**Servo motor for a robot axis**

**Who needs it**
- A maker of industrial robot arms needs a brushless servo motor with holding brake and resolver. It plugs into the input sleeve of an axis reducer.
- 3,000 motors a year.

**Performance**
- 8 N m continuous at 3,000 rpm (2.5 kW), 22 N m peak, with constant starts and reversals.
- Holds 22 N m whenever power is off.
- Technicians can turn a dead axis by hand against the closed brake, with the motor in place.
- Even torque at low speed, for slow paths.

**Must fit**
- Arm: pilot and bolt circle as IEC 60072 FF165, with pilot 130 j6 x 3.5 and four 11 mm holes on a 165 mm circle. M10 bolts go in from the motor's side.
- Reducer sleeve: DIN 5480, 25 x 0.6 x 30 x 40, tooth gaps 1.14 mm, bore between teeth 23.8 mm. It grips from 25 to 55 mm before the flange, is free to 75 mm and carries its own side loads. The motor is plugged in blind.
- Harness: two M23 plugs, 6-pole power and 12-pole signal.
- Controller: 600 V link, 5.7 A continuous, 16 A peak; 24 V ±10 % for the brake; inputs for a two-pole resolver (7 V, 10 kHz) and a KTY84 temperature sensor.

**Room and mass**
- At most 240 mm behind the flange face and 160 mm square.
- Connectors at most 125 mm above the shaft's axis.
- At most 14 kg.

**Environment**
- IP64, in still air up to 40 °C.

**Cost**
- Factory cost of 650 euros or less. Processes and suppliers are open.

**Design reasoning**

Positions are in mm from the flange face, positive toward the shaft's tip.

**What the brief asks of the inside**

1. **Current and voltage.** At 16 A peak, 22 N m needs at least 1.38 N m/A. I wind for 1.49 N m/A, which gives 8.5 N m at 5.7 A and 23.8 N m at 16 A before saturation. The matching back EMF is 90 V per 1,000 rpm, so 270 V at full speed. A 600 V link can give about 600/√2 = 424 V.

2. **Heat without a fan.** A phase holds about 450 g of copper as two 0.8 mm wires, so 50 m and 0.87 ohm. The loss is 3 x 5.7² x 0.87 = 85 W cold, and about 120 W at 130 °C. The sides (4 x 0.142 x 0.21 = 0.12 m²) shed about 70 W at a 60 K rise and 10 W/m²K. The flange must take the rest and the brake coil's 19 W, together about 70 W, plus the iron loss. Whether the arm can absorb that must be asked of its maker. A fan loses: only 22 mm of length is left, less than a 25 mm fan, and it would need its own sealing.

**Turning current into even torque**

3. **Stator.** Eighteen slots serve six poles, and each coil spans a full pole. The price is 21 mm of coil end at each side. The stack is 125 outside, 73 inside and 60 long. At 8 N m the gap carries 8/(2π x 0.0365² x 0.06) = 16 kPa of shear, modest enough for a fanless motor.

4. **Rotor.** Eighteen neodymium shells, 3 thick, sit in three rows on the core. Each row is turned by a third of a slot pitch, 6.7°, against cogging. Skewed magnets would do the same but need a special shape. One key clocks all three packs, each by another notch, so one stamped sheet serves all. A 0.25 glass band holds the magnets, and two shrunk rings trap its edges. The gap over the band is 0.75.

5. **Keeping the gap even.** Both shields sit on j6 spigots in H7 bores. The loosest front fit is 0.051 on diameter, or 0.026 off centre.

**Where the brake goes**

6. **Front or rear.** Behind the rear bearing the brake would be easy to change, but its torque would pass through rear shield and housing, and it would crowd the resolver. I bolt it to the front shield, so holding torque goes straight into the flange. Its leads must then pass the stack, in a duct along a channel in the housing.

7. **Type.** A spring-applied brake carries a disc that slides with play on a toothed hub, and constant reversals would hammer it. I buy a permanent-magnet brake; the one drawn is rated 22 N m and must give way to a stronger one. A riveted flat spring carries its armature without play and lifts it 0.3 clear.

8. **Turning a dead axis.** The shaft ends in a 9 mm hexagon behind an M20 plug. Raising a 22 N m load against the brake's 22 N m takes 44 N m. Taken as a 9 mm round bar, the hexagon then sees 16 x 44,000/(π x 9³) = 307 MPa. Quenched and tempered 42CrMo4 yields in shear at about 375 MPa, so it carries this.

**Saving length at the rear**

9. **A shield that reaches into the coil ends.** A flat shield would put the rear bearing behind the winding's plugs, about 24 mm further back: 242 behind the flange, over the limit. A cone carries the bearing inside the coil ends instead, and the motor ends at 218.

10. **Bearings.** A sealed 6205 in front is fixed: the brake's spigot clamps its outer ring against the shield's lip. The sealed 6204 behind floats under a wave washer with 90 N. Nothing stands before the front inner ring; it is pressed on and bonded. If the bond slips under a push, the wave washer goes flat after 0.25, so the cold brake gap stays within 0.55. That still bends the brake's spring almost twice as far and costs holding torque.

**A body that carries heat and clears the bolts**

11. **Housing.** A casting with 1° of draft would lose 3.2 mm of radius over 184 mm. Milling from square bar starts with 10 kg, mostly chips. The cost aim decides for an extrusion in 6063-T6, with corner recesses for the M10 heads and a channel for the leads already in the section.

12. **Holding the stator.** The stack is 0.1 tight in the housing. Aluminium outgrows steel by 0.0014 mm/K at this diameter, so the grip is gone after about 70 K. Retaining compound and a nose in a housing channel then carry the torque.

**How the main pieces are made**

- Front shield: A356, gravity die cast, which suits its 12 mm flange; spigot and bearing seat turned in one chucking.
- Rear shield and cover: A380, pressure die cast, with walls of 3 to 5 mm and draft.
- Stator and rotor sheets: M400-50A, stamped, 360,000 of each a year.
- Shaft: 42CrMo4, quenched and tempered, turned, with ground seats. The spline is hobbed to its 30° flanks and induction hardened.
- End plates, securing rings and cap: turned.
- Slot liners: die cut film, folded hot. Wedges: cut from formed channel.
- Bought: brake, resolver, bearings, magnets, connectors, inner plugs, seals and screws. At 3,000 a year, own tools for these would work against the cost aim.

**Leads**

- Phases, brake and sensor end in latched plugs, and the earth lead in a lug on the rear shield.
- The resolver's leads pass a notch that is open at the top, so the rear shield slides in under them. They lie in a bow, so the resolver can be turned to its zero.

**Assembly**

1. Weld the stator stack, line and wind it, add duct, sensor and sockets, lace and impregnate.
2. Press end plates and keyed packs onto the shaft; bond magnets, wind the band, shrink on the rings, balance.
3. Fit brake, gap shim and rear bearing, then press on the front shield with its bearing and tighten the brake screws.
4. Shrink the housing over the stator. Fit the connectors and plug in the winding and sensor.
5. Guide the rotor in; 35 mm short of home, plug in the brake. Draw its slack back from the open rear.
6. Fit rear shield, resolver, earth lug, cover, plug and cap.

The resolver comes off once the cover is open. Changing a connector also means taking off the rear shield, to reach its plug on the coil ends. Changing the brake means drawing the rotor.

**Check against the brief**

- 8 N m at 3,000 rpm, 2.5 kW: met on current and voltage; heating in 40 °C air to be tested.
- 22 N m peak: to be tested. Saturation may take no more than 1.8 N m.
- Constant starts and reversals: not shown. Spline and brake key need an endurance run for wear.
- Holding 22 N m: missed. It equals the brake's rating, with no margin for heat, wear or a wider gap. With an estimated net pull of 1,550 N at a 40 mm radius it needs friction of 0.35. To be tested, warm and worn. A slip would let the arm drop, so before release a stronger brake must be bought, its margin over 22 N m worked out for the warm, worn state, with a gap of 0.55 plus what heat and wear add. It may cost length, mass and current, and the hexagon must carry its torque plus the load's 22 N m. The model still has the 22 N m brake.
- Brake supply: the draw is 0.8 A. Hot release is estimated at 20 V against the lowest supply of 21.6 V; to be tested, and again with the stronger brake. Nor may a cold coil at 26.4 V pull the armature shut again.
- Turning by hand: met with the brake drawn, by a 9 mm socket through the cover, at 307 of 375 MPa. Open with the stronger brake, which may need a thicker hexagon.
- Even torque: to be tested.
- Flange: met, pilot 130 j6 x 3.5 and four 11 mm holes on 165.
- M23 connectors, resolver and sensor: met, with 6 and 12 pins, two poles at 7 V and 10 kHz, and a KTY84.
- Spline: met. Full teeth run from 23 to 57, and the cap ends at 68 of 75. The teeth are 1.11 in gaps of 1.14, and their root is 23.62 in the 23.8 bore.
- Length behind the flange: met, 218 of 240.
- Width: met, 142.2 of 160 with the side label.
- Connector height: met, 113.5 of 125.
- Mass: about 12 kg estimated against 14; to be weighed.
- IP64: to be tested. The front relies on the bearing's own seal; there is no lip seal.
- Cost: not costed; suppliers' quotes must still be added up against 650 euros. Extrusion, castings, one rotor sheet and bought units serve it.
- Front inner ring: open. It depends on its bond, whose hot strength must be worked out against the push of plugging in; if that falls short, the ring needs a circlip before it.
- Other trade-offs: three shims are picked for each motor.

design.py (build123d, millimetres) builds the pieces and their assembly, and ends with product, the parts list, where each made piece names the folder of its shop programs. Its other words: bodies: what moves as one, the first standing still; joins: how the copies of a body hold; joints: a tree, each at 0 in the pose drawn; holds_by: the pair that keeps a setting, or hand, or load; flexible: thin and springy; stops: copies that meet at the end of a range; cables: drawn only; order: each copy with the way it comes from, and how far; show: about six seconds of the product at work; bends: pressed aside as the other moves; part_of: the larger machine; in_place: wound, tied or threaded where it sits; yearly: how many are made in a year; spec: the ratings, loads, sizes and flows of such a product; drives: what moves each axis; tolerances: datums, sizes and fits that matter, by piece. Part 1 of 3:

FILE: design.py
"""Brushless servo motor for a robot axis: 142 frame, 8 N m at 3,000 rpm, with holding brake and resolver.

The motor's own frame: z along the shaft toward its tip, z = 0 on the flange face, y up.
"""
import math

from build123d import *


YEARLY = 3000
LEAD_IN = 0.5  # chamfer on bores, spigots and shaft steps

# ---- Outline and flange
FRAME = 142  # across the flats, and across the floors of the corner recesses
RIB = 47  # from the axis to the faces of the corner recesses
RIB_CHAMFER = 4
OUTLINE_R = 1
BODY_L = 210
FLANGE_T, FLANGE_R = 12, 14
SEAM_Z = -17  # front shield to housing
PILOT_D, PILOT_H, PILOT_CHAMFER = 130, 3.5, 1  # IEC 60072 FF165, j6
MOUNT_CIRCLE, MOUNT_HOLE, MOUNT_ANGLE = 165, 11, 45  # IEC 60072 FF165, for M10
SPOT_D, SPOT_DEPTH = 20, 1  # seats of the mounting bolts
SHIELD_CIRCLE, SHIELD_ANGLE = 146, 57  # the front shield's screws
SHIELD_COUNTERBORE, SHIELD_SEAT = 10.5, 10
OPENING_D = 47
BRAKE_CIRCLE, BRAKE_COUNTERBORE, BRAKE_SEAT_Z = 72, 11, -5
SCREW_SEAL = (6.2, 9.9, 1)  # DIN 7603 A 6 x 10, under each brake screw's head
CLEARANCE = {3: 3.4, 4: 4.5, 5: 5.5, 6: 6.6}
PITCH = {3: 0.5, 4: 0.7, 5: 0.8, 6: 1, 12: 1, 20: 1.5}

# ---- Front shield, inside
SHIELD_DRAFT = 2
SEAT_D = 134  # the housing's seat at each end
SPIGOT_D, SPIGOT_L, SPIGOT_BORE = 133.99, 9, 121  # j6 in the housing's H7
SEAL_GROOVE_D, SEAL_GROOVE_W, SEAL_GROOVE_Z = 130.9, 2.6, -20  # for the O-ring 130 x 2
BOSS_D, WEB_Z = 92, -7  # the brake's seat, and the floor of the recess round it
FRONT_BEARING = (25, 52, 15)  # 6205-2RS: bore, outside, width
FRONT_BEARING_Z = 0.5  # its outer face
FRONT_BORE = 52.01  # H7

# ---- Housing
HOUSING_L = 184
HOUSING_END_Z = SEAM_Z - HOUSING_L
EXTRUDED_BORE = 122
SHIELD_TAP, SHIELD_DRILL = 15, 18  # blind, so that no water gets in along the screws
CHANNEL_ANGLE, CHANNEL_W, CHANNEL_R = 203, 6, 66.5  # way of the brake leads past the stack
STATOR_BORE = 124.9  # shrink fit
FRONT_SEAT_L, REAR_SEAT_L = 9.5, 10
REAR_SHIELD_Z = HOUSING_END_Z + REAR_SEAT_L  # the floor on which the rear shield's rim and ears bear
REGISTER_D, REGISTER_L = 124, 54  # centres the rear shield, and keeps air round the coil ends
EAR_CIRCLE, EAR_POCKET_W, EAR_TAP, EAR_DRILL = 137, 9, 10, 12.5
COVER_CIRCLE, COVER_ANGLE, COVER_TAP, COVER_DRILL = 149, 32, 14, 17
POWER_AT, SIGNAL_AT = (-25, -171.5), (25, -178)  # x and z of the connectors
LEAD_HOLE, FOOT_TAP, FOOT_DRILL = 18, 6.2, 7.2

# ---- Rear shield, from its ears' bearing face
RIM_D, RIM_BORE, RIM_T = 128, 118, 8
REAR_SPIGOT_D, REAR_SPIGOT_L = 123.99, 3.5  # j6 in the housing's H7
EAR_W, EAR_T = 8, 4
HUB_D, HUB_TOP = 56, 40
HUB_GRIP_D, HUB_GRIP_L = 53.6, 12  # turned true, to be held by
CONE_TOP, CONE_T = 24, 4
REAR_BEARING = (20, 47, 14)  # 6204-2RS
REAR_BEARING_Z = -152  # its front face
REAR_BORE, HUB_WALL_BORE = 47.02, 38
WAVE_OD, WAVE_ID, WAVE_T, WAVE_SPLIT = 47, 39.2, 0.6, 10  # split, so that it clings in its bore; free 2.5 high, 90 N as fitted
ROTOR_FLOAT = 0.25  # then the wave washer is flat and stops a push on the shaft: the brake's gap never passes 0.55
WAVE_H = WAVE_T + ROTOR_FLOAT
WAVE_SHIM = (37.1, 46.7, 0.5)  # DIN 988, picked to set the float; keeps the washer's crests off the aluminium
WAVE_SEAT = REAR_BEARING_Z - REAR_BEARING[2] - WAVE_H - WAVE_SHIM[2] - REAR_SHIELD_Z
RESOLVER_SEAT_D, RESOLVER_TUBE_D, RESOLVER_FLOOR, CLAMP_FACE = 52.42, 60, 20, 8
CLAMP_CIRCLE, CLAMP_ANGLE, CLAMP_BOSS, CLAMP_TAP, CLAMP_DRILL = 63, 30, 8, 8.2, 9.5
NOTCH_W, NOTCH_FLOOR, NOTCH_R = 36, 42, 5  # open at the top, so that the shield slides in under the leads
EARTH_AT, EARTH_BOSS, EARTH_ANGLE = (-46, 0), 9, 63
BOSS_H = 11
LUG_T, LUG_REACH, LUG_BARREL = 0.8, 12, 4
EARTH_WASHER = (4.3, 9, 0.5)  # DIN 137 M4, pressed flat
DIE_DRAFT = 3

# ---- Rear cover, its seal and the release plug
COVER_SEAL_CORD, COVER_GROOVE_W, COVER_GROOVE_DEPTH = 2, 2.5, 1.55  # squeezed by 22 %, the groove 81 % full
COVER_SEAL_D, COVER_SEAL_LOOP, COVER_SEAL_BEND = 137.4, 6.2, 4  # the seal's middle line, which loops round each ear's pocket
COVER_T = BODY_L + HOUSING_END_Z
COVER_DRAFT = 1.5
COVER_WALL, COVER_POCKET, LIP_D, LIP_H = 3, 129, 133.8, 1.5
COVER_COUNTERBORE, COVER_SEAT = 9.5, 3.6
RELEASE_THREAD, RELEASE_BOSS_D, RELEASE_BOSS_H = 20, 28, 4  # M20 x 1.5: lets a socket onto the shaft's hexagon
RELEASE_Z = -BODY_L - RELEASE_BOSS_H
RELEASE_HEAD_D, RELEASE_HEAD_H, RELEASE_L, RELEASE_HOLLOW = 26, 4, 6, 15

# ---- Stator: 18 slots, 6 poles
SLOTS, POLES = 18, 6
SLOT_PITCH = 360 / SLOTS
STACK_Z, STACK_L, SHEET_T = -82, 60, 0.5
SHEETS = round(STACK_L / SHEET_T)
STACK_END_Z, STACK_MID_Z = STACK_Z - STACK_L, STACK_Z - STACK_L / 2
STATOR_OD, STATOR_ID = 125, 73
TOOTH_W, SLOT_MOUTH, SLOT_START, SLOT_CENTRE, SLOT_TIP_R = 6.2, 2.5, 38, 49.5, 0.3
SLOT_R = SLOT_CENTRE * math.sin(math.radians(SLOT_PITCH / 2)) - TOOTH_W / 2  # of the slot's round floor
WELD_NOTCH_D, WELD_NOTCH_R, WELD_ANGLE = 4, 63.5, 30
NOSE_W, NOSE_R, NOSE_CORNER, NOSE_ANGLE = 5.6, 65, 0.5, CHANNEL_ANGLE + 90  # keys the stack into one of the housing's channels
LINER_T, LINER_GAP, LINER_START, LINER_L = 0.25, 0.03, 38.25, 66
LINER_INSET = LINER_T + 2 * LINER_GAP
WEDGE_T, WEDGE_END = 0.5, 42  # a channel that laps 3.75 inside each of the liner's legs
TURNS = 60  # in each slot, as two coil sides of 30: 120 wires, 72 mm2 over the enamel
# Half of a slot's wires turn each way, so each phase's coil ends form a ring of 60 wires in a tier of its own.
TIERS = ((37.5, 45.6), (46.1, 52.8), (53.3, 59.2))  # inner and outer radius of U, V and W: 75, 62 and 54 mm2, 66 % full at most
TIER_R = [(inner + outer) / 2 for inner, outer in TIERS]
NECK_ARC = 19  # a slot's wires fan out into their tier: 110 mm2, 66 % full
COIL_STRAIGHT, COIL_RISE, COIL_H, COIL_CORNER = 3.5, 11.5, 21, 2  # from the stack's end
COIL_TOP_Z = STACK_END_Z - COIL_H
PAPER_T, PAPER_START = 0.2, 0.5  # wraps U and W from the liners up, so that it parts every two phases
WRAP = PAPER_T + LINER_GAP
TAPE_W, TAPE_T, TAPE_RISE = 2, 0.3, 8.5  # the lacing wedges between two legs at that height
SENSOR_ANGLE, STAR_ANGLE, SLEEVE_L, SLEEVE_W, SLEEVE_T = 330, 270, 18, 6, 3
SLEEVE_Z, SOCKET_Z = COIL_TOP_Z - LINER_GAP, COIL_TOP_Z - WRAP
DUCT_W, DUCT_H, DUCT_WALL, DUCT_Z, DUCT_L = 5.7, 3.8, 0.5, -40, 120  # carries the brake leads past armature and coil ends
BIGHT_Z = -180  # the brake leads' slack lies behind the coil ends, where nothing turns
DUCT_R = (STATOR_OD + DUCT_H) / 2 + LINER_GAP

# ---- Inner plugs: width, height, length, length in the socket, the socket's length, pitch
POWER_PLUG = (13, 9, 19, 9, 20, 4.2)  # phases and brake, in two rows
PAIR_PLUG = (6.5, 4, 14, 6, 13, 3)
RESOLVER_PLUG = (12.5, 3, 11, 5, 7, 2)
SOCKET_WALL, PLUG_PLAY, PLUG_KEY = 0.9, 0.05, 1
LATCH_W, LATCH_T, CATCH_H, CATCH_L = 3, 0.8, 0.5, 3
POWER_SOCKET_ANGLE, SENSOR_SOCKET_ANGLE = 160, 20  # of their mouths, on the rear coil ends
BRAKE_SOCKET_ANGLE, BRAKE_FLAT = 260, 0.5
RESOLVER_SOCKET_R = 25  # of its mouth, on the resolver's back

# ---- Rotor
AIR_GAP, BAND_T, MAGNET_T, MAGNET_ARC, MAGNET_ROWS = 0.75, 0.25, 3, 50, 3
BAND_D = STATOR_ID - 2 * AIR_GAP
MAGNET_D = BAND_D - 2 * BAND_T
CORE_D, CORE_BORE, BOND = MAGNET_D - 2 * MAGNET_T, 32, 0.05
MAGNET_L = STACK_L / MAGNET_ROWS
CORE_HOLE, CORE_HOLE_CIRCLE = 8, 48
NIB_W, NIB_H, NIB_CORNER = 5.5, 1, 0.3  # ribs between the magnets hold each to 0.1
ROW_TURN = 360 / MAGNET_ROWS + SLOT_PITCH / MAGNET_ROWS  # from pack to pack: two poles and the skew; each pack takes the key in another notch
CORE_KEY, CORE_NOTCH_W, CORE_NOTCH_R = (4, 4, 45, 2.5), 4.1, 17.8  # DIN 6885 A: width, height, length, depth in the shaft
PLATE_T, PLATE_RIM, PLATE_STEP_D, PLATE_BORE = 6, 2, 66, 31.97  # still 0.05 tight at 100 C
RING_W, RING_BORE = 3.5, 66.42

# ---- Shaft and cap
SHAFT_TIP_Z, SHAFT_CHAMFER = 58, 1
SPLINE_D, SPLINE_MODULE, SPLINE_TEETH, SPLINE_ANGLE, SPLINE_ROOT_D = 24.88, 0.6, 40, 30, 23.62  # DIN 5480 W25 x 0.6 x 30 x 40
SPLINE_TOOTH = 1.11  # on the pitch circle: 0.03 of play in the hub's 1.14
SPLINE_END_Z, RUN_OUT_R = 23, 18  # from here the gaps fade into the plain neck, at the hob's radius
JOURNAL_D, JOURNAL_Z = 25.01, 2  # m5
HUB_SEAT_D, HUB_SEAT_Z = 27.99, -15.5
COLLAR_D, COLLAR_Z = 38, -62
CORE_SEAT_D, CORE_SEAT_Z = 32.05, STACK_Z + PLATE_T
SHOULDER_D, SHOULDER_Z = 26, STACK_END_Z - PLATE_T - 1
REAR_JOURNAL_D = 20.01  # k5
CIRCLIP_GROOVE_D, CIRCLIP_GROOVE_W = 19, 1.3  # DIN 471
CIRCLIP_Z = REAR_BEARING_Z - REAR_BEARING[2]
RESOLVER_Z = REAR_SHIELD_Z + RESOLVER_FLOOR
RESOLVER_SHAFT_D = 12.68
RELIEF_D, RELIEF_Z, RELIEF_W = 10.5, -194, 2.5  # ends the M12 x 1 thread
THREAD_END_Z, SHAFT_END_Z, CENTRE_D = -204.5, -212.5, 4  # the rear end and its centre hole
HEXAGON, HEXAGON_D = 9, 10.2  # ISO 691 socket 9, to turn a dead axis against the brake; its corners pass the nut
BRAKE_KEY, KEY_Z = (8, 7, 20, 4), -42  # DIN 6885 A: width, height, length, depth in the shaft
TIP_BORE, TIP_BORE_L, TIP_TAP, TIP_DRILL = 10, 3, 18, 22
CAP_D, CAP_L, CAP_GROOVE_Z, CAP_GROOVE_D, CAP_GROOVE_TOOL = 21, 10, 5, 19, 5
CAP_SPIGOT_D, CAP_SPIGOT_L = 9.95, 2
CAP_COUNTERSINK = 13.44  # ISO 10642 M6

# ---- Sealed bearings: the rings' lands, the ball track over the bore, and the seals' recess
INNER_LAND, OUTER_LAND, TRACK, SEAL_RECESS = 2.8, 3, 4.3, 1.4

# ---- Permanent-magnet brake, 22 N m, from its mounting face
BRAKE_D, BRAKE_BORE, BRAKE_L, BRAKE_FLANGE_T, BRAKE_MAGNET_T = 92, 41, 30, 8, 1
BRAKE_CORE_D, BRAKE_SHOE_T, BRAKE_SHELL_T = 56, 5, 4
BRAKE_POLE_BORE, BRAKE_POLE_D, BRAKE_POLE_H = 70, 78, 0.5  # the inner pole's raised face
BRAKE_BYPASS = 0.7  # from shell to core: with current, the magnet's flux crosses here and leaves the armature
BRAKE_SHELL_Z, BRAKE_SHOE_Z, BRAKE_LEADS_Z = -BRAKE_FLANGE_T - BRAKE_MAGNET_T, BRAKE_SHOE_T - BRAKE_L, -18
SHIM_T = 0.5  # picked at assembly, in steps of 0.05
RING_SHIM, GAP_SHIM = (42.1, 51.9, SHIM_T), (25.1, 34.9, SHIM_T)  # DIN 988: one takes up the outer ring's end play, one sets the brake's gap
BRAKE_SPIGOT_L = FRONT_BEARING_Z - FRONT_BEARING[2] - SHIM_T - SEAM_Z  # holds the bearing's outer ring against the shield's lip
ARMATURE_D, ARMATURE_T, BRAKE_LIFT, BRAKE_SPRING_T = 90, 5, 0.3, 0.8
BRAKE_HUB_BORE, BRAKE_HUB_D, BRAKE_COLLAR_D, BRAKE_DISC_T = 28, 39, 48, 3
RIVET_CIRCLE, RIVET_D, RIVET_HEAD_D, RIVET_HEAD_H, RIVET_ROOM = 58, 4, 7, 1.5, 8
RIVET_ANGLE, BRAKE_SPRING_W = 90, 16
BRAKE_SPRING_Z = -BRAKE_L - ARMATURE_T - BRAKE_LIFT
SET_SCREW_Z = -59

# ---- Resolver, size 21
RESOLVER_D, RESOLVER_L, RESOLVER_AIR_D, RESOLVER_BORE = 52.4, 26, 34, 12.7
RESOLVER_GROOVE_D, RESOLVER_GROOVE_Z, RESOLVER_GROOVE_W = 48.4, 13, 3
CLAMP_D, CLAMP_T, CLAMP_HEEL = 13, 3.8, 2

# ---- M23 angled connectors, from the foot's underside
FOOT_W, FOOT_T, FOOT_R, FOOT_PITCH = 26, 2.8, 3, 20
TOWER_D, TOWER_H, TOWER_BORE, BARREL_Z = 26, 42.5, 20, 27.5
BARREL_L, BARREL_BORE = 24.5, 18  # lengths along the barrel count from the tower's axis
POWER_L, SIGNAL_L = 40, 35.5
POWER_THREAD, SIGNAL_THREAD = (28, 35), (27, 34)  # M23 x 1
INSERT_FROM, INSERT_TO, PIN_TAIL = 17, 28, 15
POWER_PIN_D, SIGNAL_PIN_D = 2, 1
THREAD_D, THREAD_ROOT_D, MOUTH_D = 23, 22, 20.4
NECK_RING, NECK_RING_AT = (21, 2), BARREL_L + 1.2  # the O-ring behind the thread
FOOT_SEAL, FOOT_SEAL_DEPTH = (20, 1.5), 1.15  # also under the release plug
LID_FOOT, LID_FRONT, LID_CORNER, LID_SEAM = 13, 3, 7, 0.2  # the seam of the lid in the tower's back

# ---- Labels, left blank
LABEL_T = 0.2
RATING_W, RATING_L, RATING_AT = 34, 54, (-22, -46)
WARNING_SIDE, WARNING_R, WARNING_TOP_AT, WARNING_SIDE_AT = 55, 5, (25.5, -52), (-23, -163)

SCREW_HEADS = {3: (5.5, 2.5), 4: (7, 3), 5: (8.5, 4), 6: (10, 5)}  # ISO 4762: head and key


def polar(radius, angle):
    return radius * math.cos(math.radians(angle)), radius * math.sin(math.radians(angle))


def circle_of(diameter, first, count=4):
    return [polar(diameter / 2, first + k * 360 / count) for k in range(count)]


MOUNT_HOLES = circle_of(MOUNT_CIRCLE, MOUNT_ANGLE)
SHIELD_HOLES = circle_of(SHIELD_CIRCLE, SHIELD_ANGLE)
EAR_HOLES = circle_of(EAR_CIRCLE, SHIELD_ANGLE)
BRAKE_HOLES = circle_of(BRAKE_CIRCLE, MOUNT_ANGLE)
COVER_HOLES = circle_of(COVER_CIRCLE, COVER_ANGLE)
ARMATURE_RIVETS, HUB_RIVETS = circle_of(RIVET_CIRCLE, RIVET_ANGLE, 3), circle_of(RIVET_CIRCLE, RIVET_ANGLE + 60, 3)
CLAMP_HOLES = circle_of(CLAMP_CIRCLE, CLAMP_ANGLE, 3)
FOOT_HOLES = [(sx * FOOT_PITCH / 2, sy * FOOT_PITCH / 2) for sx, sy in ((1, 1), (-1, 1), (-1, -1), (1, -1))]
MAGNET_PLACES = [(row, k * 360 / POLES + (row - 1) * ROW_TURN) for row in range(MAGNET_ROWS) for k in range(POLES)]
POWER_PINS = [(0, 0), *circle_of(12.2, 90, 5)]
SIGNAL_PINS = [*circle_of(11.8, 0, 9), *circle_of(4.6, 20, 3)]


def rise(depth, draft):
    return depth * math.tan(math.radians(draft))


def half_section(*corners):
    """Half of a round piece's section, from (radius, z) or (radius, z, corner radius)."""
    with BuildSketch(Plane.XZ) as section:
        Polygon(*[c[:2] for c in corners], align=None)
        for r, z, size in (c for c in corners if len(c) == 3):
            fillet(section.vertices().sort_by_distance((r, z, 0))[0], size)
    return section.sketch


def ring_section(bore, outside, z0, z1):
    return half_section((bore / 2, z0), (outside / 2, z0), (outside / 2, z1), (bore / 2, z1))


def outline_corners(inset=0):
    """The body's outline: a square with a stepped recess at each corner."""
    half, rib = FRAME / 2 - inset, RIB - inset
    floor, cut = half * math.sqrt(2) - rib, RIB_CHAMFER - inset * (2 - math.sqrt(2))
    eighth = [(half, rib - cut), (half - cut, rib), (floor, rib)]
    quarter = eighth + [(y, x) for x, y in reversed(eighth)]
    return [(x * c - y * s, x * s + y * c) for c, s in ((1, 0), (0, 1), (-1, 0), (0, -1)) for x, y in quarter]


def outline(z, inset=0):
    with BuildSketch(Plane.XY.offset(z)) as sketch:
        Polygon(*outline_corners(inset), align=None)
        fillet(sketch.vertices(), OUTLINE_R)
    return sketch.sketch


def drilled(d, depth):
    """A blind hole that ends in the drill's point, from z = 0 down."""
    with BuildPart() as hole:
        revolve(half_section((0, 0), (d / 2, 0), (d / 2, -depth), (0, -depth - 0.18 * d)), Axis.Z)
    return hole.part


def tapped(d, tap_depth, drill_depth):
    with BuildPart() as hole:
        add(drilled(d - PITCH[d], drill_depth))
        Cylinder(d / 2, tap_depth, align=(Align.CENTER, Align.CENTER, Align.MAX))
    return hole.part


# ---------------------------------------------------------------- shields, housing and cover
def front_shield_body(stock=0):
    """The shield without its bores; stock is what the casting carries on machined faces."""
    spigot_end, boss_z = SEAM_Z - SPIGOT_L - stock, SEAM_Z - stock
    with BuildPart() as shield:
        with BuildSketch(Plane.XY.offset(-FLANGE_T)):
            RectangleRounded(FRAME, FRAME, FLANGE_R)
        extrude(amount=FLANGE_T + stock, taper=SHIELD_DRAFT)
        loft([outline(-FLANGE_T), outline(boss_z, rise(-FLANGE_T - boss_z, SHIELD_DRAFT))], ruled=True)  # the step that meets the housing
        for d, root, end in ((PILOT_D, stock, PILOT_H + stock), (SPIGOT_D, boss_z, spigot_end)):
            r = d / 2 + stock
            sunk = root - math.copysign(1, end)
            foot = [(r + rise(abs(end - root), SHIELD_DRAFT), root, stock), (r + stock + LEAD_IN, root), (r, sunk)] if stock else [(r, sunk)]  # drafted and filleted as cast
            revolve(half_section((0, end), (r, end), *foot, (0, sunk)), Axis.Z)
        outer, inner = SPIGOT_BORE / 2, BOSS_D / 2
        revolve(half_section((0, boss_z), (inner - rise(stock, DIE_DRAFT), boss_z), (inner + rise(WEB_Z - SEAM_Z, DIE_DRAFT), WEB_Z, 3),
                             (outer - rise(WEB_Z - SEAM_Z + SPIGOT_L, DIE_DRAFT), WEB_Z, 3), (outer + rise(stock, DIE_DRAFT), spigot_end), (0, spigot_end)),
                Axis.Z, mode=Mode.SUBTRACT)  # recess round the brake's seat
    return shield.part


def make_front_shield():
    spigot_end, r = SEAM_Z - SPIGOT_L, SPIGOT_D / 2
    with BuildPart() as shield:
        add(front_shield_body())
        chamfer(shield.faces().sort_by(Axis.Z)[-1].outer_wire().edges(), PILOT_CHAMFER)
        revolve(half_section((r - LEAD_IN, spigot_end), (r, spigot_end), (r, spigot_end + 2 * LEAD_IN)), Axis.Z, mode=Mode.SUBTRACT)
        revolve(ring_section(SEAL_GROOVE_D, SEAT_D, SEAL_GROOVE_Z - SEAL_GROOVE_W, SEAL_GROOVE_Z), Axis.Z, mode=Mode.SUBTRACT)
        revolve(half_section((0, PILOT_H), (OPENING_D / 2 + LEAD_IN, PILOT_H), (OPENING_D / 2, PILOT_H - LEAD_IN), (OPENING_D / 2, FRONT_BEARING_Z),
                             (FRONT_BORE / 2, FRONT_BEARING_Z), (FRONT_BORE / 2, SEAM_Z + LEAD_IN), (FRONT_BORE / 2 + LEAD_IN, SEAM_Z), (0, SEAM_Z)),
                Axis.Z, mode=Mode.SUBTRACT)  # bearing seat behind its lip
        with Locations(*MOUNT_HOLES):
            Hole(MOUNT_HOLE / 2)
        with BuildSketch(Plane.XY.offset(-FLANGE_T)):
            with Locations(*MOUNT_HOLES):
                Circle(SPOT_D / 2)
        extrude(amount=SPOT_DEPTH, mode=Mode.SUBTRACT)
        with Locations(*SHIELD_HOLES):
            CounterBoreHole(CLEARANCE[5] / 2, SHIELD_COUNTERBORE / 2, SHIELD_SEAT)
        with Locations(*[(x, y, PILOT_H) for x, y in BRAKE_HOLES]):
            CounterBoreHole(CLEARANCE[6] / 2, BRAKE_COUNTERBORE / 2, PILOT_H - BRAKE_SEAT_Z)
    return shield.part


def housing_section():
    """The extruded section."""
    with BuildSketch() as section:
        add(outline(0))
        Circle(EXTRUDED_BORE / 2, mode=Mode.SUBTRACT)
        with PolarLocations(CHANNEL_R, 4, CHANNEL_ANGLE):
            RectangleRounded(2 * CHANNEL_W, CHANNEL_W, 1.5, align=(Align.MAX, Align.CENTER), mode=Mode.SUBTRACT)
    return section.sketch


def make_housing():
    """z = 0 is the front end."""
    end, seat = -HOUSING_L, SEAT_D / 2
    shoulder = STACK_END_Z - SEAM_Z
    with BuildPart() as housing:
        extrude(housing_section(), amount=HOUSING_L, dir=(0, 0, -1))
        revolve(half_section((0, 0), (seat + LEAD_IN, 0), (seat, -3 * LEAD_IN), (seat, -FRONT_SEAT_L), (STATOR_BORE / 2 + LEAD_IN, -FRONT_SEAT_L),
                             (STATOR_BORE / 2, -FRONT_SEAT_L - 3 * LEAD_IN), (STATOR_BORE / 2, shoulder), (0, shoulder)), Axis.Z, mode=Mode.SUBTRACT)
        revolve(half_section((0, end), (seat + LEAD_IN, end), (seat, end + LEAD_IN), (seat, end + REAR_SEAT_L), (REGISTER_D / 2 + LEAD_IN, end + REAR_SEAT_L),
                             (REGISTER_D / 2, end + REAR_SEAT_L + LEAD_IN), (REGISTER_D / 2, end + REGISTER_L), (0, end + REGISTER_L)), Axis.Z, mode=Mode.SUBTRACT)
        with Locations(*SHIELD_HOLES):
            add(tapped(5, SHIELD_TAP, SHIELD_DRILL), mode=Mode.SUBTRACT)
        with BuildSketch(Plane.XY.offset(end)):  # pockets for the rear shield's ears
            with PolarLocations(EAR_CIRCLE / 2 - EAR_POCKET_W / 2, 4, SHIELD_ANGLE):
                SlotCenterToCenter(EAR_POCKET_W, EAR_POCKET_W)
        extrude(amount=REAR_SEAT_L, mode=Mode.SUBTRACT)
        with Locations(*[Location((x, y, end + REAR_SEAT_L), (180, 0, 0)) for x, y in EAR_HOLES]):
            add(tapped(4, EAR_TAP, EAR_DRILL), mode=Mode.SUBTRACT)
        with Locations(*[Location((x, y, end), (180, 0, 0)) for x, y in COVER_HOLES]):
            add(tapped(5, COVER_TAP, COVER_DRILL), mode=Mode.SUBTRACT)
        with Locations(*[Location((x, FRAME / 2, z - SEAM_Z), (-90, 0, 0)) for x, z in (POWER_AT, SIGNAL_AT)]):
            Cylinder(LEAD_HOLE / 2, FRAME / 4, align=(Align.CENTER, Align.CENTER, Align.MAX), mode=Mode.SUBTRACT)
            with Locations(*FOOT_HOLES):
                add(tapped(3, FOOT_TAP, FOOT_DRILL), mode=Mode.SUBTRACT)
    return housing.part


def lead_notch(z, grow):
    with BuildSketch(Plane.XY.offset(z)) as notch:
        with Locations((0, NOTCH_FLOOR - grow)):
            RectangleRounded(NOTCH_W + 2 * grow, RIM_D / 2, NOTCH_R + grow, align=(Align.CENTER, Align.MIN))
    return notch.sketch


def rear_shield_body(stock=0):
    """The die casting: hub, cone, rim, ears and bosses. z = 0 is the ears' bearing face, and the hub points to +z."""
    hub, tube, rim, bore, spigot = HUB_D / 2, RESOLVER_TUBE_D / 2, RIM_D / 2, RIM_BORE / 2, REAR_SPIGOT_D / 2 + stock
    slope = (CONE_TOP - REAR_SPIGOT_L) / (bore - hub)
    under = CONE_TOP - CONE_T - slope * (tube - hub)  # where the cone's back meets the resolver's tube
    lean = rise(REAR_SPIGOT_L, DIE_DRAFT) if stock else 0
    with BuildPart() as shield:
        revolve(half_section((0, HUB_TOP + stock), (hub - rise(HUB_TOP - CONE_TOP + stock, DIE_DRAFT), HUB_TOP + stock), (hub, CONE_TOP, 2), (bore, REAR_SPIGOT_L),
                             (spigot, REAR_SPIGOT_L), (spigot + lean, stock), (rim + rise(stock, DIE_DRAFT), stock), (rim - rise(RIM_T, DIE_DRAFT), -RIM_T),
                             (bore + rise(RIM_T, DIE_DRAFT), -RIM_T), (bore, REAR_SPIGOT_L - CONE_T, 2), (tube, under, 1.5),
                             (tube - rise(under - CLAMP_FACE + stock, DIE_DRAFT), CLAMP_FACE - stock), (0, CLAMP_FACE - stock)), Axis.Z)
        reach = EAR_CIRCLE / 2 - rim + 2
        with BuildSketch(Plane.XY.offset(stock)):  # ears for its screws
            with PolarLocations(EAR_CIRCLE / 2, 4, SHIELD_ANGLE):
                Circle(EAR_W / 2 + rise(stock, COVER_DRAFT))
                Rectangle(reach, EAR_W + 2 * rise(stock, COVER_DRAFT), align=(Align.MAX, Align.CENTER))
        extrude(amount=-EAR_T - stock, taper=COVER_DRAFT)
        for places, d, face in ((CLAMP_HOLES, CLAMP_BOSS, CLAMP_FACE), ([EARTH_AT], EARTH_BOSS, 0)):
            with Locations(*[(x, y, face - stock) for x, y in places]):
                Cone(d / 2 - rise(stock, DIE_DRAFT), d / 2 + rise(BOSS_H, DIE_DRAFT), BOSS_H + stock, align=(Align.CENTER, Align.CENTER, Align.MIN))
        loft([lead_notch(z, rise(abs(z), DIE_DRAFT)) for z in (-2 * RIM_T, 0, CONE_TOP)], ruled=True, mode=Mode.SUBTRACT)
    return shield.part


def make_rear_shield():
    bearing, seat, spigot = REAR_BORE / 2, RESOLVER_SEAT_D / 2, REAR_SPIGOT_D / 2
    with BuildPart() as shield:
        add(rear_shield_body())
        revolve(half_section((0, HUB_TOP), (bearing + LEAD_IN, HUB_TOP), (bearing, HUB_TOP - LEAD_IN), (bearing, WAVE_SEAT), (HUB_WALL_BORE / 2, WAVE_SEAT),
                             (HUB_WALL_BORE / 2, RESOLVER_FLOOR), (seat, RESOLVER_FLOOR), (seat, CLAMP_FACE + LEAD_IN), (seat + LEAD_IN, CLAMP_FACE), (0, CLAMP_FACE)),
                Axis.Z, mode=Mode.SUBTRACT)
        revolve(half_section((spigot - LEAD_IN, REAR_SPIGOT_L), (spigot, REAR_SPIGOT_L), (spigot, REAR_SPIGOT_L - LEAD_IN)), Axis.Z, mode=Mode.SUBTRACT)
        revolve(ring_section(HUB_GRIP_D, HUB_D + 2, HUB_TOP - HUB_GRIP_L, HUB_TOP), Axis.Z, mode=Mode.SUBTRACT)
        with Locations(*EAR_HOLES):
            Hole(CLEARANCE[4] / 2)
        with Locations(EARTH_AT):
            Hole(4 / 2)
        with Locations(*[Location((x, y, CLAMP_FACE), (180, 0, 0)) for x, y in CLAMP_HOLES]):
            add(tapped(3, CLAMP_TAP, CLAMP_DRILL), mode=Mode.SUBTRACT)
    return shield.part


def rear_cover_body(stock=0):
    """The die casting. z = 0 bears on the housing, and the lip points to +z."""
    floor, lip, pocket = COVER_WALL - COVER_T, LIP_D / 2 + stock, COVER_POCKET / 2
    sink, depth = COVER_COUNTERBORE / 2, COVER_T - COVER_SEAT
    lean = rise(LIP_H, DIE_DRAFT) if stock else 0
    with BuildPart() as cover:
        loft([outline(stock, -rise(stock, COVER_DRAFT)), outline(-COVER_T, rise(COVER_T, COVER_DRAFT))], ruled=True)
        fillet(cover.faces().sort_by(Axis.Z)[0].edges(), 0.6)
        revolve(half_section((0, 0), (lip + lean, 0), (lip, LIP_H), (0, LIP_H)), Axis.Z)
        revolve(half_section((0, LIP_H), (pocket, LIP_H), (pocket - rise(LIP_H - floor, 4), floor, 2), (0, floor)), Axis.Z, mode=Mode.SUBTRACT)
        with Locations(*[(x, side * y, -COVER_T) for x, y in COVER_HOLES for side in (1, -1)]):  # four sink the screw heads, four core out the ribs
            add(revolve(half_section((0, 0), (sink + rise(depth, 4), 0), (sink, depth, 0.5), (0, depth)), Axis.Z, mode=Mode.PRIVATE), mode=Mode.SUBTRACT)
        boss, end = RELEASE_BOSS_D / 2, -COVER_T - RELEASE_BOSS_H - stock
        revolve(half_section((0, end), (boss - rise(stock, DIE_DRAFT), end), (boss + rise(RELEASE_BOSS_H, DIE_DRAFT), -COVER_T, 1), (boss + 2, -COVER_T), (boss + 2, floor), (0, floor)), Axis.Z)
    return cover.part


def cover_seal_line(grow=0):
    """The area within the seal's middle line."""
    with BuildSketch() as area:
        Circle(COVER_SEAL_D / 2 + grow)
        with Locations(*EAR_HOLES):
            Circle(COVER_SEAL_LOOP + grow)
        crossings = area.vertices().filter_by(lambda v: abs(math.hypot(v.X, v.Y) - COVER_SEAL_D / 2 - grow) < 1e-4 and abs(v.Y) > 1)
        fillet(crossings, COVER_SEAL_BEND - grow)
    return area.sketch


def make_rear_cover():
    lip = LIP_D / 2
    with BuildPart() as cover:
        add(rear_cover_body())
        with BuildSketch():
            add(cover_seal_line(COVER_GROOVE_W / 2))
            add(cover_seal_line(-COVER_GROOVE_W / 2), mode=Mode.SUBTRACT)
        extrude(amount=COVER_GROOVE_DEPTH, dir=(0, 0, -1), mode=Mode.SUBTRACT)
        revolve(half_section((lip - LEAD_IN, LIP_H), (lip, LIP_H), (lip, LIP_H - LEAD_IN)), Axis.Z, mode=Mode.SUBTRACT)
        with Locations(*COVER_HOLES):
            Hole(CLEARANCE[5] / 2)
        Hole(RELEASE_THREAD / 2)
    return cover.part


def make_cover_o_ring():
    """As it lies in its groove."""
    line = cover_seal_line().wire()
    with BuildPart() as ring:
        with BuildSketch(Plane(line @ 0, z_dir=line % 0)):
            Circle(COVER_SEAL_CORD / 2)
        sweep(path=line)
    return ring.part


def make_release_plug():
    """z = 0 bears on the cover's boss, and the thread points to -z."""
    r, head, hollow, groove = RELEASE_THREAD / 2, RELEASE_HEAD_D / 2, RELEASE_HOLLOW / 2, FOOT_SEAL[0] / 2 + 2
    with BuildPart() as plug:
        revolve(half_section((0, 0), (hollow, 0), (hollow, -RELEASE_L), (r - 1, -RELEASE_L), (r, 1 - RELEASE_L), (r, FOOT_SEAL_DEPTH), (groove, FOOT_SEAL_DEPTH), (groove, 0), (head, 0),
                             (head, RELEASE_HEAD_H, 1), (0, RELEASE_HEAD_H)), Axis.Z)
        with Locations((0, 0, RELEASE_HEAD_H)):
            Box(RELEASE_HOLLOW, 2, RELEASE_HEAD_H, mode=Mode.SUBTRACT)  # screwdriver slot
    return plug.part


# ---------------------------------------------------------------- stator
def slot_half_width(x, inset=0):
    """Slots lie along +x, between teeth with parallel sides."""
    half_pitch = math.radians(SLOT_PITCH / 2)
    return x * math.tan(half_pitch) - (TOOTH_W / 2 + inset) / math.cos(half_pitch)


def slot_section(start, inset, tip_r=0, z=0):
    back, side = polar(SLOT_R - inset, 90 + SLOT_PITCH / 2)
    tip, tangent = slot_half_width(start, inset), SLOT_CENTRE + back
    with BuildSketch(Plane.XY.offset(z)) as slot:
        with BuildLine():
            Polyline((tangent, side), (start, tip), (start, -tip), (tangent, -side))
            ThreePointArc((tangent, -side), (SLOT_CENTRE + SLOT_R - inset, 0), (tangent, side))
        make_face()
        if tip_r:
            fillet(slot.vertices().group_by(Axis.X)[0], tip_r)
    return slot.sketch


def stator_blank():
    with BuildSketch() as blank:
        Circle(STATOR_OD / 2)
        with PolarLocations(NOSE_R, 1, NOSE_ANGLE):
            RectangleRounded(NOSE_W, NOSE_W, NOSE_CORNER, align=(Align.MAX, Align.CENTER))
    return blank.sketch


def make_stator_lamination():
    with BuildPart() as sheet:
        with BuildSketch():
            add(stator_blank())
            Circle(STATOR_ID / 2, mode=Mode.SUBTRACT)
            with PolarLocations(0, SLOTS):
                add(slot_section(SLOT_START, 0, SLOT_TIP_R), mode=Mode.SUBTRACT)
            with PolarLocations(SLOT_START, SLOTS):
                Rectangle(2 * SLOT_MOUTH, SLOT_MOUTH, mode=Mode.SUBTRACT)
            with Locations(*circle_of(2 * WELD_NOTCH_R, WELD_ANGLE, POLES)):  # grooves for the weld beads
                Circle(WELD_NOTCH_D / 2, mode=Mode.SUBTRACT)
        extrude(amount=SHEET_T)
    return sheet.part


def make_slot_liner():
    with BuildPart() as liner:
        with BuildSketch():
            add(slot_section(LINER_START, LINER_GAP))
            add(slot_section(SLOT_START, LINER_GAP + LINER_T), mode=Mode.SUBTRACT)
        extrude(amount=LINER_L / 2, both=True)
    return liner.part


def wedge_section(play=0):
    start, inset = SLOT_START + LINER_GAP, LINER_INSET
    with BuildSketch() as section:
        add(slot_section(start - play, inset - play, 2 * WEDGE_T * (not play)))
        add(slot_section(start + WEDGE_T + play, inset + WEDGE_T + play, WEDGE_T), mode=Mode.SUBTRACT)
        Rectangle(2 * (WEDGE_END + play), STATOR_OD, mode=Mode.INTERSECT)
    return section.sketch


def make_slot_wedge():
    with BuildPart() as wedge:
        extrude(wedge_section(), amount=LINER_L / 2, both=True)
    return wedge.part


def coil_end(phase, start, inset, grow, foot, drop=0):
    """A phase's six legs from the height foot on, and the ring into which they fan out, lower by drop. z = 0 is the stack's middle."""
    inner, outer = TIERS[phase][0] - grow, TIERS[phase][1] + grow
    straight, neck_z, top = (STACK_L / 2 + z for z in (COIL_STRAIGHT, COIL_RISE, COIL_H + grow))
    with BuildSketch(Plane.XY.offset(neck_z)) as neck:
        with BuildLine():
            arcs = [ThreePointArc(*[polar(r, side * (NECK_ARC / 2 + math.degrees(grow / r))) for side in (-1, 0, 1)]) for r in (inner, outer)]
            for end in (0, 1):
                Line(arcs[0] @ end, arcs[1] @ end)
        make_face()
    with BuildPart() as leg:
        extrude(slot_section(start, inset, z=foot), amount=straight - foot, dir=(0, 0, 1))
        loft([slot_section(start, inset, z=straight), neck.sketch], ruled=True)
    with BuildPart() as end:
        under = [(inner + drop, neck_z - drop), (outer - drop, neck_z - drop)] if drop else []
        revolve(half_section((inner, neck_z), *under, (outer, neck_z), (outer, top, COIL_CORNER + grow), (inner, top, COIL_CORNER + grow)), Axis.Z)
        with PolarLocations(0, POLES):
            add(leg.part)
    return end.part


def make_winding(phase):
    """One phase: six coils of two 0.8 wires in hand, through six slots."""
    with BuildPart() as wedge_room:
        extrude(wedge_section(LINER_GAP), amount=LINER_L / 2 + LINER_GAP, both=True)
    with BuildPart() as winding:
        add(coil_end(phase, SLOT_START + WEDGE_T + 2 * LINER_GAP, LINER_INSET, 0, 0))
        mirror(about=Plane.XY)
        with PolarLocations(0, POLES):
            add(wedge_room.part, mode=Mode.SUBTRACT)
    return winding.part


def make_phase_paper(phase):
    """Tape round one end of that phase: over the liners' ends, up the legs and round the ring."""
    with BuildPart() as paper:
        add(coil_end(phase, SLOT_START - PAPER_T, -PAPER_T, WRAP, STACK_L / 2 + PAPER_START, PAPER_T))
        add(coil_end(phase, SLOT_START, 0, LINER_GAP, STACK_L / 2), mode=Mode.SUBTRACT)
    return paper.part


def lacing_loop(width=0, height=0):
    """A turn of tape round the coil ends, and round what lies on their middle tier. z = 0 is the stack's end."""
    inner, outer, top = TIERS[0][0] - WRAP - BOND, TIERS[-1][1] + WRAP + BOND, COIL_H + WRAP + 0.01
    over = [(TIER_R[1] + side * width / 2, top + height) for side in (1, -1) if width]
    with BuildPart() as loop:
        with BuildSketch(Plane.XZ):
            room = Polygon((inner, TAPE_RISE), (outer, TAPE_RISE), (outer, top), *over, (inner, top), align=None)
            offset(amount=TAPE_T)
            add(room, mode=Mode.SUBTRACT)
        extrude(amount=TAPE_W / 2, both=True)
    return loop.part


def make_lacing(tied=()):
    """A loop at each tooth, and the run from loop to loop. tied: the width and height of what is tied down, by the tooth's angle."""
    outer = TIERS[-1][1] + WRAP + 2 * BOND
    with BuildPart() as lacing:
        revolve(ring_section(2 * outer, 2 * (outer + TAPE_T), COIL_RISE + 3, COIL_RISE + 3 + TAPE_W), Axis.Z)
        for tooth in range(SLOTS):
            angle = (tooth + 0.5) * SLOT_PITCH
            with PolarLocations(0, 1, -angle):  # seen from the rear
                add(lacing_loop(*dict(tied).get(angle, ())))
    return lacing.part


def make_rear_lacing():
    def socket(plug):  # it lies askew under its loop
        return plug[0] + 2 * SOCKET_WALL + 2.4, plug[1] + 2 * SOCKET_WALL

    sleeve = SLEEVE_W + 2 * BOND, SLEEVE_T - PAPER_T
    return make_lacing({POWER_SOCKET_ANGLE + SLOT_PITCH / 2: socket(POWER_PLUG), SENSOR_SOCKET_ANGLE - SLOT_PITCH / 2: socket(PAIR_PLUG), SENSOR_ANGLE: sleeve, STAR_ANGLE: sleeve})


def make_sleeved_joint():
    """The flattened glass sleeve round the temperature sensor or the star point's crimp."""
    with BuildPart() as sleeve:
        with BuildSketch():
            RectangleRounded(SLEEVE_W, SLEEVE_L, 1)
        extrude(amount=SLEEVE_T)
        fillet(sleeve.faces().sort_by(Axis.Z)[-1].edges(), 0.8)
    return sleeve.part


def make_lead_duct():
    with BuildPart() as duct:
        with BuildSketch():
            RectangleRounded(DUCT_H, DUCT_W, 1.5)
            RectangleRounded(DUCT_H - 2 * DUCT_WALL, DUCT_W - 2 * DUCT_WALL, 1.5 - DUCT_WALL, mode=Mode.SUBTRACT)
        extrude(amount=DUCT_L)
    return duct.part


# ---------------------------------------------------------------- inner plugs; x = 0 is the socket's mouth, z = 0 its underside
def plug_section(plug, x, play=0):
    """One corner is cut off as a key."""
    half, top = plug[0] / 2 - PLUG_PLAY + play, SOCKET_WALL + plug[1] - PLUG_PLAY + play
    foot = SOCKET_WALL + PLUG_PLAY - play
    with BuildSketch(Plane.YZ.offset(x)) as section:
        Polygon((-half, foot), (half - PLUG_KEY, foot), (half, foot + PLUG_KEY), (half, top), (-half, top), align=None)
    return section.sketch


def make_socket(plug):
    width, height, _, entered, length, _ = plug
    top = height + 2 * SOCKET_WALL
    with BuildPart() as socket:
        Box(length, width + 2 * SOCKET_WALL, top, align=(Align.MAX, Align.CENTER, Align.MIN))
        with BuildSketch(Plane.XZ):  # catch, with its ramp
            Polygon((-CATCH_L, top), (0, top), (-CATCH_L + 1, top + CATCH_H), (-CATCH_L, top + CATCH_H), align=None)
        extrude(amount=LATCH_W / 2, both=True)
        extrude(plug_section(plug, -entered, PLUG_PLAY), amount=entered, mode=Mode.SUBTRACT)
    return socket.part


def make_plug(plug):
    _, height, length, entered, _, _ = plug
    back, hook, seat = length - entered, -CATCH_L - PLUG_PLAY, height + 2 * SOCKET_WALL + PLUG_PLAY
    arm = seat + CATCH_H
    with BuildPart() as body:
        extrude(plug_section(plug, -entered), amount=length)
        chamfer(body.faces().sort_by(Axis.X)[0].edges(), 0.3)
        with BuildSketch(Plane.XZ):  # latch
            Polygon((back, height), (back, arm + LATCH_T), (hook - 1.5, arm + LATCH_T), (hook - 1.5, arm), (hook - 0.5, seat), (hook, seat), (hook, arm), (back - 1.5, arm), (back - 1.5, height), align=None)
        extrude(amount=LATCH_W / 2, both=True)
    return body.part


# ---------------------------------------------------------------- rotor
def spline_flank(r, side):
    """The point at radius r on one side of the gap that lies along +x."""
    pitch_r, angle = SPLINE_MODULE * SPLINE_TEETH / 2, math.radians(SPLINE_ANGLE)
    at_r = math.acos(pitch_r * math.cos(angle) / r)
    return polar(r, side * math.degrees(math.pi / SPLINE_TEETH - SPLINE_TOOTH / (2 * pitch_r) - math.tan(angle) + angle + math.tan(at_r) - at_r))


def spline_gap():
    """The room between two involute teeth, with its run-out."""
    root, top = SPLINE_ROOT_D / 2, SPLINE_D / 2 + 0.1
    with BuildPart() as gap:
        with BuildSketch(Plane.XY.offset(SPLINE_END_Z)) as section:
            with BuildLine():
                for side in (1, -1):
                    ThreePointArc(*[spline_flank(r, side) for r in (root, (root + top) / 2, top)])
                for r in (root, top):
                    Line(spline_flank(r, 1), spline_flank(r, -1))
            make_face()
        extrude(amount=SHAFT_TIP_Z - SPLINE_END_Z + 1)
        revolve(section.sketch, Axis((root + RUN_OUT_R, 0, SPLINE_END_Z), (0, -1, 0)), 20)
    return gap.part


def shaft_steps():
    """Diameter, front and rear end of each step, from the tip back."""
    starts = [(SPLINE_D, SHAFT_TIP_Z), (JOURNAL_D, JOURNAL_Z), (HUB_SEAT_D, HUB_SEAT_Z), (COLLAR_D, COLLAR_Z), (CORE_SEAT_D, CORE_SEAT_Z), (SHOULDER_D, SHOULDER_Z),
              (REAR_JOURNAL_D, REAR_BEARING_Z), (RESOLVER_SHAFT_D, RESOLVER_Z), (RELIEF_D, RELIEF_Z), (12, RELIEF_Z - RELIEF_W), (HEXAGON_D, THREAD_END_Z), (0, SHAFT_END_Z)]
    return [(d, front, rear) for (d, front), (_, rear) in zip(starts, starts[1:])]


SHAFT_LEAD_INS = [(HUB_SEAT_D, HUB_SEAT_Z), (COLLAR_D, COLLAR_Z), (CORE_SEAT_D, SHOULDER_Z), (REAR_JOURNAL_D, RESOLVER_Z), (RESOLVER_SHAFT_D, RELIEF_Z), (12, THREAD_END_Z)]
KEYWAYS = [(BRAKE_KEY, BRAKE_HUB_BORE, KEY_Z), (CORE_KEY, CORE_BORE, STACK_MID_Z)]

def make_shaft():
    def edge(d, z):
        return shaft.edges().filter_by(GeomType.CIRCLE).filter_by(lambda e: abs(e.radius - d / 2) < 1e-4 and abs(e.arc_center.Z - z) < 1e-4)

    with BuildPart() as shaft:
        revolve(half_section((0, SHAFT_TIP_Z), *[(d / 2, z) for d, front, rear in shaft_steps() for z in (front, rear)], (0, SHAFT_END_Z)), Axis.Z)
        chamfer(edge(SPLINE_D, SHAFT_TIP_Z) + edge(HEXAGON_D, SHAFT_END_Z), SHAFT_CHAMFER)
        chamfer([e for d, z in SHAFT_LEAD_INS for e in edge(d, z)], LEAD_IN)
        revolve(ring_section(CIRCLIP_GROOVE_D, SHOULDER_D, CIRCLIP_Z - CIRCLIP_GROOVE_W, CIRCLIP_Z), Axis.Z, mode=Mode.SUBTRACT)
        for (width, height, length, depth), seat, z in KEYWAYS:
            with BuildSketch(Plane.XZ.offset(depth - seat / 2)):
                with Locations((0, z)):
                    SlotOverall(length, width, rotation=90)
            extrude(amount=-height, mode=Mode.SUBTRACT)
        with BuildSketch(Plane.XY.offset(SHAFT_END_Z)):
            Circle(HEXAGON)
            RegularPolygon(HEXAGON / 2, 6, major_radius=False, mode=Mode.SUBTRACT)
        extrude(amount=THREAD_END_Z - SHAFT_END_Z, mode=Mode.SUBTRACT)
        with Locations((0, 0, SHAFT_TIP_Z)):
            add(tapped(6, TIP_TAP, TIP_DRILL), mode=Mode.SUBTRACT)
            CounterSinkHole(TIP_BORE / 2, TIP_BORE / 2 + LEAD_IN, TIP_BORE_L, 60)
        revolve(half_section((0, SHAFT_END_Z), (CENTRE_D / 2, SHAFT_END_Z), (0, SHAFT_END_Z + CENTRE_D / 2 * math.sqrt(3))), Axis.Z, mode=Mode.SUBTRACT)
        with PolarLocations(0, SPLINE_TEETH):
            add(spline_gap(), mode=Mode.SUBTRACT)
    return shaft.part


def make_shaft_cap():
    """Leads the spline into its mate. z = 0 bears on the shaft's end."""
    r, spigot, hole = CAP_D / 2, CAP_SPIGOT_D / 2, CLEARANCE[6] / 2
    with BuildPart() as cap:
        revolve(half_section((hole, -CAP_SPIGOT_L), (spigot - LEAD_IN, -CAP_SPIGOT_L), (spigot, LEAD_IN - CAP_SPIGOT_L), (spigot, 0), (r - LEAD_IN, 0), (r, LEAD_IN),
                             (r, CAP_L - LEAD_IN), (r - LEAD_IN, CAP_L), (CAP_COUNTERSINK / 2, CAP_L), (hole, CAP_L - CAP_COUNTERSINK / 2 + hole)), Axis.Z)
        with Locations((0, 0, CAP_GROOVE_Z)):
            Torus((CAP_GROOVE_D + CAP_GROOVE_TOOL) / 2, CAP_GROOVE_TOOL / 2, mode=Mode.SUBTRACT)
    return cap.part


def rotor_blank():
    with BuildSketch() as blank:
        Circle(CORE_D / 2)
        with PolarLocations(CORE_D / 2 + NIB_H, POLES, 180 / POLES):
            RectangleRounded(3 * NIB_H, NIB_W, NIB_CORNER, align=(Align.MAX, Align.CENTER))
    return blank.sketch


def rotor_bore():
    with BuildSketch() as bore:
        Circle(CORE_BORE / 2)
        with PolarLocations(CORE_NOTCH_R, MAGNET_ROWS, 90 - ROW_TURN, MAGNET_ROWS * ROW_TURN):
            RectangleRounded(CORE_NOTCH_W, CORE_NOTCH_W, 0.25, align=(Align.MAX, Align.CENTER))
    return bore.sketch


def make_rotor_lamination():
    with BuildPart() as sheet:
        with BuildSketch():
            add(rotor_blank())
            add(rotor_bore(), mode=Mode.SUBTRACT)
            with Locations(*circle_of(CORE_HOLE_CIRCLE, 0, POLES)):  # under the poles' middles, where little flux runs
                Circle(CORE_HOLE / 2, mode=Mode.SUBTRACT)
        extrude(amount=SHEET_T)
    return sheet.part


def make_magnet():
    with BuildPart() as magnet:
        revolve(ring_section(CORE_D + 2 * BOND, MAGNET_D, BOND, MAGNET_L - BOND), Axis.Z, MAGNET_ARC)
    return magnet.part


def make_end_plate():
    """Locates the magnets, and takes the balancing holes. z = 0 bears on the core."""
    bore, step = PLATE_BORE / 2, PLATE_STEP_D / 2
    with BuildPart() as plate:
        revolve(half_section((bore + LEAD_IN, 0), (MAGNET_D / 2, 0), (MAGNET_D / 2, PLATE_RIM), (step, PLATE_RIM), (step, PLATE_T - LEAD_IN), (step - LEAD_IN, PLATE_T),
                             (bore + LEAD_IN, PLATE_T), (bore, PLATE_T - LEAD_IN), (bore, LEAD_IN)), Axis.Z)
    return plate.part


def make_band():
    """Glass tape over the magnets; its edges run down onto the end plates' steps."""
    rim, end = STACK_L / 2 + PLATE_RIM, STACK_L / 2 + PLATE_T - LEAD_IN
    outer, step = MAGNET_D / 2, PLATE_STEP_D / 2
    with BuildPart() as band:
        revolve(half_section((outer, 0), (outer + BAND_T, 0), (outer + BAND_T, rim + BAND_T), (step + BAND_T, rim + BAND_T), (step + BAND_T, end), (step, end), (step, rim), (outer, rim)), Axis.Z)
        mirror(about=Plane.XY)
    return band.part


def make_securing_ring():
    bore = RING_BORE / 2
    with BuildPart() as ring:
        revolve(half_section((bore + LEAD_IN, 0), (MAGNET_D / 2, 0), (MAGNET_D / 2, RING_W), (bore, RING_W), (bore, LEAD_IN)), Axis.Z)
    return ring.part


# ---------------------------------------------------------------- bearings
def make_inner_ring(bearing):
    bore, width, recess = bearing[0] / 2, bearing[2], SEAL_RECESS + 0.1
    land, track = bore + INNER_LAND, bore + TRACK
    with BuildPart() as ring:
        revolve(half_section((bore, 0, 0.8), (land, 0), (land, recess), (track, recess), (track, width - recess), (land, width - recess), (land, width), (bore, width, 0.8)), Axis.Z)
    return ring.part


def make_outer_ring(bearing):
    outside, width = bearing[1] / 2, bearing[2]
    land, track = outside - OUTER_LAND, bearing[0] / 2 + TRACK + 0.05
    with BuildPart() as ring:
        revolve(half_section((outside, 0, 0.8), (outside, width, 0.8), (land, width), (land, width - SEAL_RECESS), (track, width - SEAL_RECESS),
                             (track, SEAL_RECESS), (land, SEAL_RECESS), (land, 0)), Axis.Z)
    return ring.part


def make_bearing_seal(bearing):
    """z = 0 lies in the outer ring's recess."""
    lip, rim = bearing[0] / 2 + INNER_LAND + 0.05, bearing[1] / 2 - OUTER_LAND
    with BuildPart() as seal:
        revolve(half_section((lip, 0), (rim, 0), (rim, 1.2), (rim - 1.6, 1.2), (rim - 1.9, 0.6), (rim - 2.3, 0.6), (rim - 2.6, 1.1), (lip, 1.1)), Axis.Z)
    return seal.part


def waved_ring(bore, outside, height, thickness, crest=0, split=0):
    """Three waves on z = 0, the first with its crest at that angle."""
    def wave(radius):
        angles = range(split // 2, 360, 10)
        return Edge.make_spline([(*polar(radius, crest + a), height * (1 + math.cos(math.radians(3 * a))) / 2) for a in angles], periodic=not split)

    with BuildPart() as ring:
        extrude(Face.make_surface_from_curves(wave(bore / 2), wave(outside / 2)), amount=thickness, dir=(0, 0, 1))
    return ring.part


def make_wave_washer():
    return waved_ring(WAVE_ID, WAVE_OD, ROTOR_FLOAT, WAVE_T, split=WAVE_SPLIT)


def make_circlip():  # DIN 471 20 x 1.2
    inner, back, lug, gap = CIRCLIP_GROOVE_D / 2, 2.6, 4, 3.6
    across = (gap + lug) / 2
    with BuildPart() as ring:
        with BuildSketch():
            with Locations((0, 0.2 * back)):
                Circle(inner + 0.8 * back)
            with Locations((-across, -0.6 * inner), (across, -0.6 * inner)):
                Rectangle(lug, inner + lug, align=(Align.CENTER, Align.MAX))
            Circle(inner + lug, mode=Mode.INTERSECT)
            Circle(inner, mode=Mode.SUBTRACT)
            Rectangle(gap, inner + 2 * lug, align=(Align.CENTER, Align.MAX), mode=Mode.SUBTRACT)
            with Locations((-across, -10.9), (across, -10.9)):
                Circle(1, mode=Mode.SUBTRACT)
        extrude(amount=1.2)
    return ring.part


# ---------------------------------------------------------------- brake
def make_brake_flange():
    """Mounting flange and inner pole."""
    spigot, core, bore = FRONT_BEARING[1] / 2 - 0.03, BRAKE_CORE_D / 2, BRAKE_BORE / 2
    pole, pole_bore, relief = BRAKE_POLE_D / 2, BRAKE_POLE_BORE / 2, BRAKE_POLE_H - BRAKE_L
    with BuildPart() as flange:
        revolve(half_section((bore, 0), (spigot - 2.5, 0), (spigot - 2.5, BRAKE_SPIGOT_L), (spigot - LEAD_IN, BRAKE_SPIGOT_L), (spigot, BRAKE_SPIGOT_L - LEAD_IN), (spigot, 0),
                             (BRAKE_D / 2, 0), (BRAKE_D / 2, -BRAKE_FLANGE_T), (core, -BRAKE_FLANGE_T), (core, BRAKE_SHOE_Z),
                             (pole, BRAKE_SHOE_Z), (pole, -BRAKE_L), (pole_bore, -BRAKE_L), (pole_bore, relief), (bore, relief)), Axis.Z)
        with Locations(*BRAKE_HOLES):
            Hole(6 / 2, BRAKE_FLANGE_T)
    return flange.part


def make_brake_magnet():
    """N38SH, magnetised along the axis."""
    with BuildPart() as magnet:
        revolve(ring_section(BRAKE_CORE_D + 4, BRAKE_D - 2, BRAKE_SHELL_Z, -BRAKE_FLANGE_T), Axis.Z)
    return magnet.part


def make_brake_shell():
    """Outer pole."""
    outside, inside, bore = BRAKE_D / 2, BRAKE_D / 2 - BRAKE_SHELL_T, BRAKE_CORE_D / 2 + BRAKE_BYPASS
    with BuildPart() as shell:
        revolve(half_section((bore, BRAKE_SHELL_Z), (outside, BRAKE_SHELL_Z), (outside, -BRAKE_L), (inside, -BRAKE_L),
                             (inside, BRAKE_SHELL_Z - BRAKE_SHOE_T), (bore, BRAKE_SHELL_Z - BRAKE_SHOE_T)), Axis.Z)
        with Locations((0, 0, BRAKE_LEADS_Z)):
            with PolarLocations(outside, 1, BRAKE_SOCKET_ANGLE):  # the socket's seat, and the way of the coil's tails
                Box(2 * BRAKE_FLAT, BRAKE_D / 4, PAIR_PLUG[0] + 3 * SOCKET_WALL, mode=Mode.SUBTRACT)
                Cylinder(CHANNEL_W / 2, 3 * BRAKE_SHELL_T, rotation=(0, 90, 0), mode=Mode.SUBTRACT)
    return shell.part


def make_brake_coil():
    with BuildPart() as coil:
        revolve(ring_section(BRAKE_CORE_D, BRAKE_D - 2 * BRAKE_SHELL_T, BRAKE_SHOE_Z, BRAKE_SHELL_Z - BRAKE_SHOE_T), Axis.Z)
    return coil.part


def brake_rivet():
    """As set: z = 0 is the face on which it clamps the spring."""
    with BuildPart() as rivet:
        revolve(half_section((0, 0), (RIVET_D / 2, 0), (RIVET_D / 2, BRAKE_SPRING_T), (RIVET_HEAD_D / 2, BRAKE_SPRING_T), (RIVET_HEAD_D / 2, BRAKE_SPRING_T + RIVET_HEAD_H, 0.8),
                             (0, BRAKE_SPRING_T + RIVET_HEAD_H)), Axis.Z)
    return rivet.part


def make_brake_armature():
    back = -BRAKE_L - ARMATURE_T
    with BuildPart() as armature:
        revolve(ring_section(BRAKE_HUB_D + 0.1, ARMATURE_D, back, -BRAKE_L), Axis.Z)
        with Locations(*[Location((x, y, back), (180, 0, 0)) for x, y in ARMATURE_RIVETS]):
            add(brake_rivet())
        with Locations(*[Location((x, y, back), (180, 0, 0)) for x, y in HUB_RIVETS]):  # room for the hub's rivets
            Hole(RIVET_ROOM / 2, RIVET_HEAD_H + BRAKE_SPRING_T)
    return armature.part


def make_brake_spring():
    """Riveted to armature and hub in turn, it carries the torque without play. It is flat when free; the magnet bends it by the lift, against 230 N."""
    with BuildPart() as spring:
        with Locations((0, 0, BRAKE_SPRING_Z - BRAKE_SPRING_T)):
            add(waved_ring(RIVET_CIRCLE - BRAKE_SPRING_W, RIVET_CIRCLE + BRAKE_SPRING_W, BRAKE_LIFT, BRAKE_SPRING_T, RIVET_ANGLE))
        with Locations(*ARMATURE_RIVETS, *HUB_RIVETS):
            Hole(RIVET_D / 2, BRAKE_L + 2 * ARMATURE_T)
    return spring.part
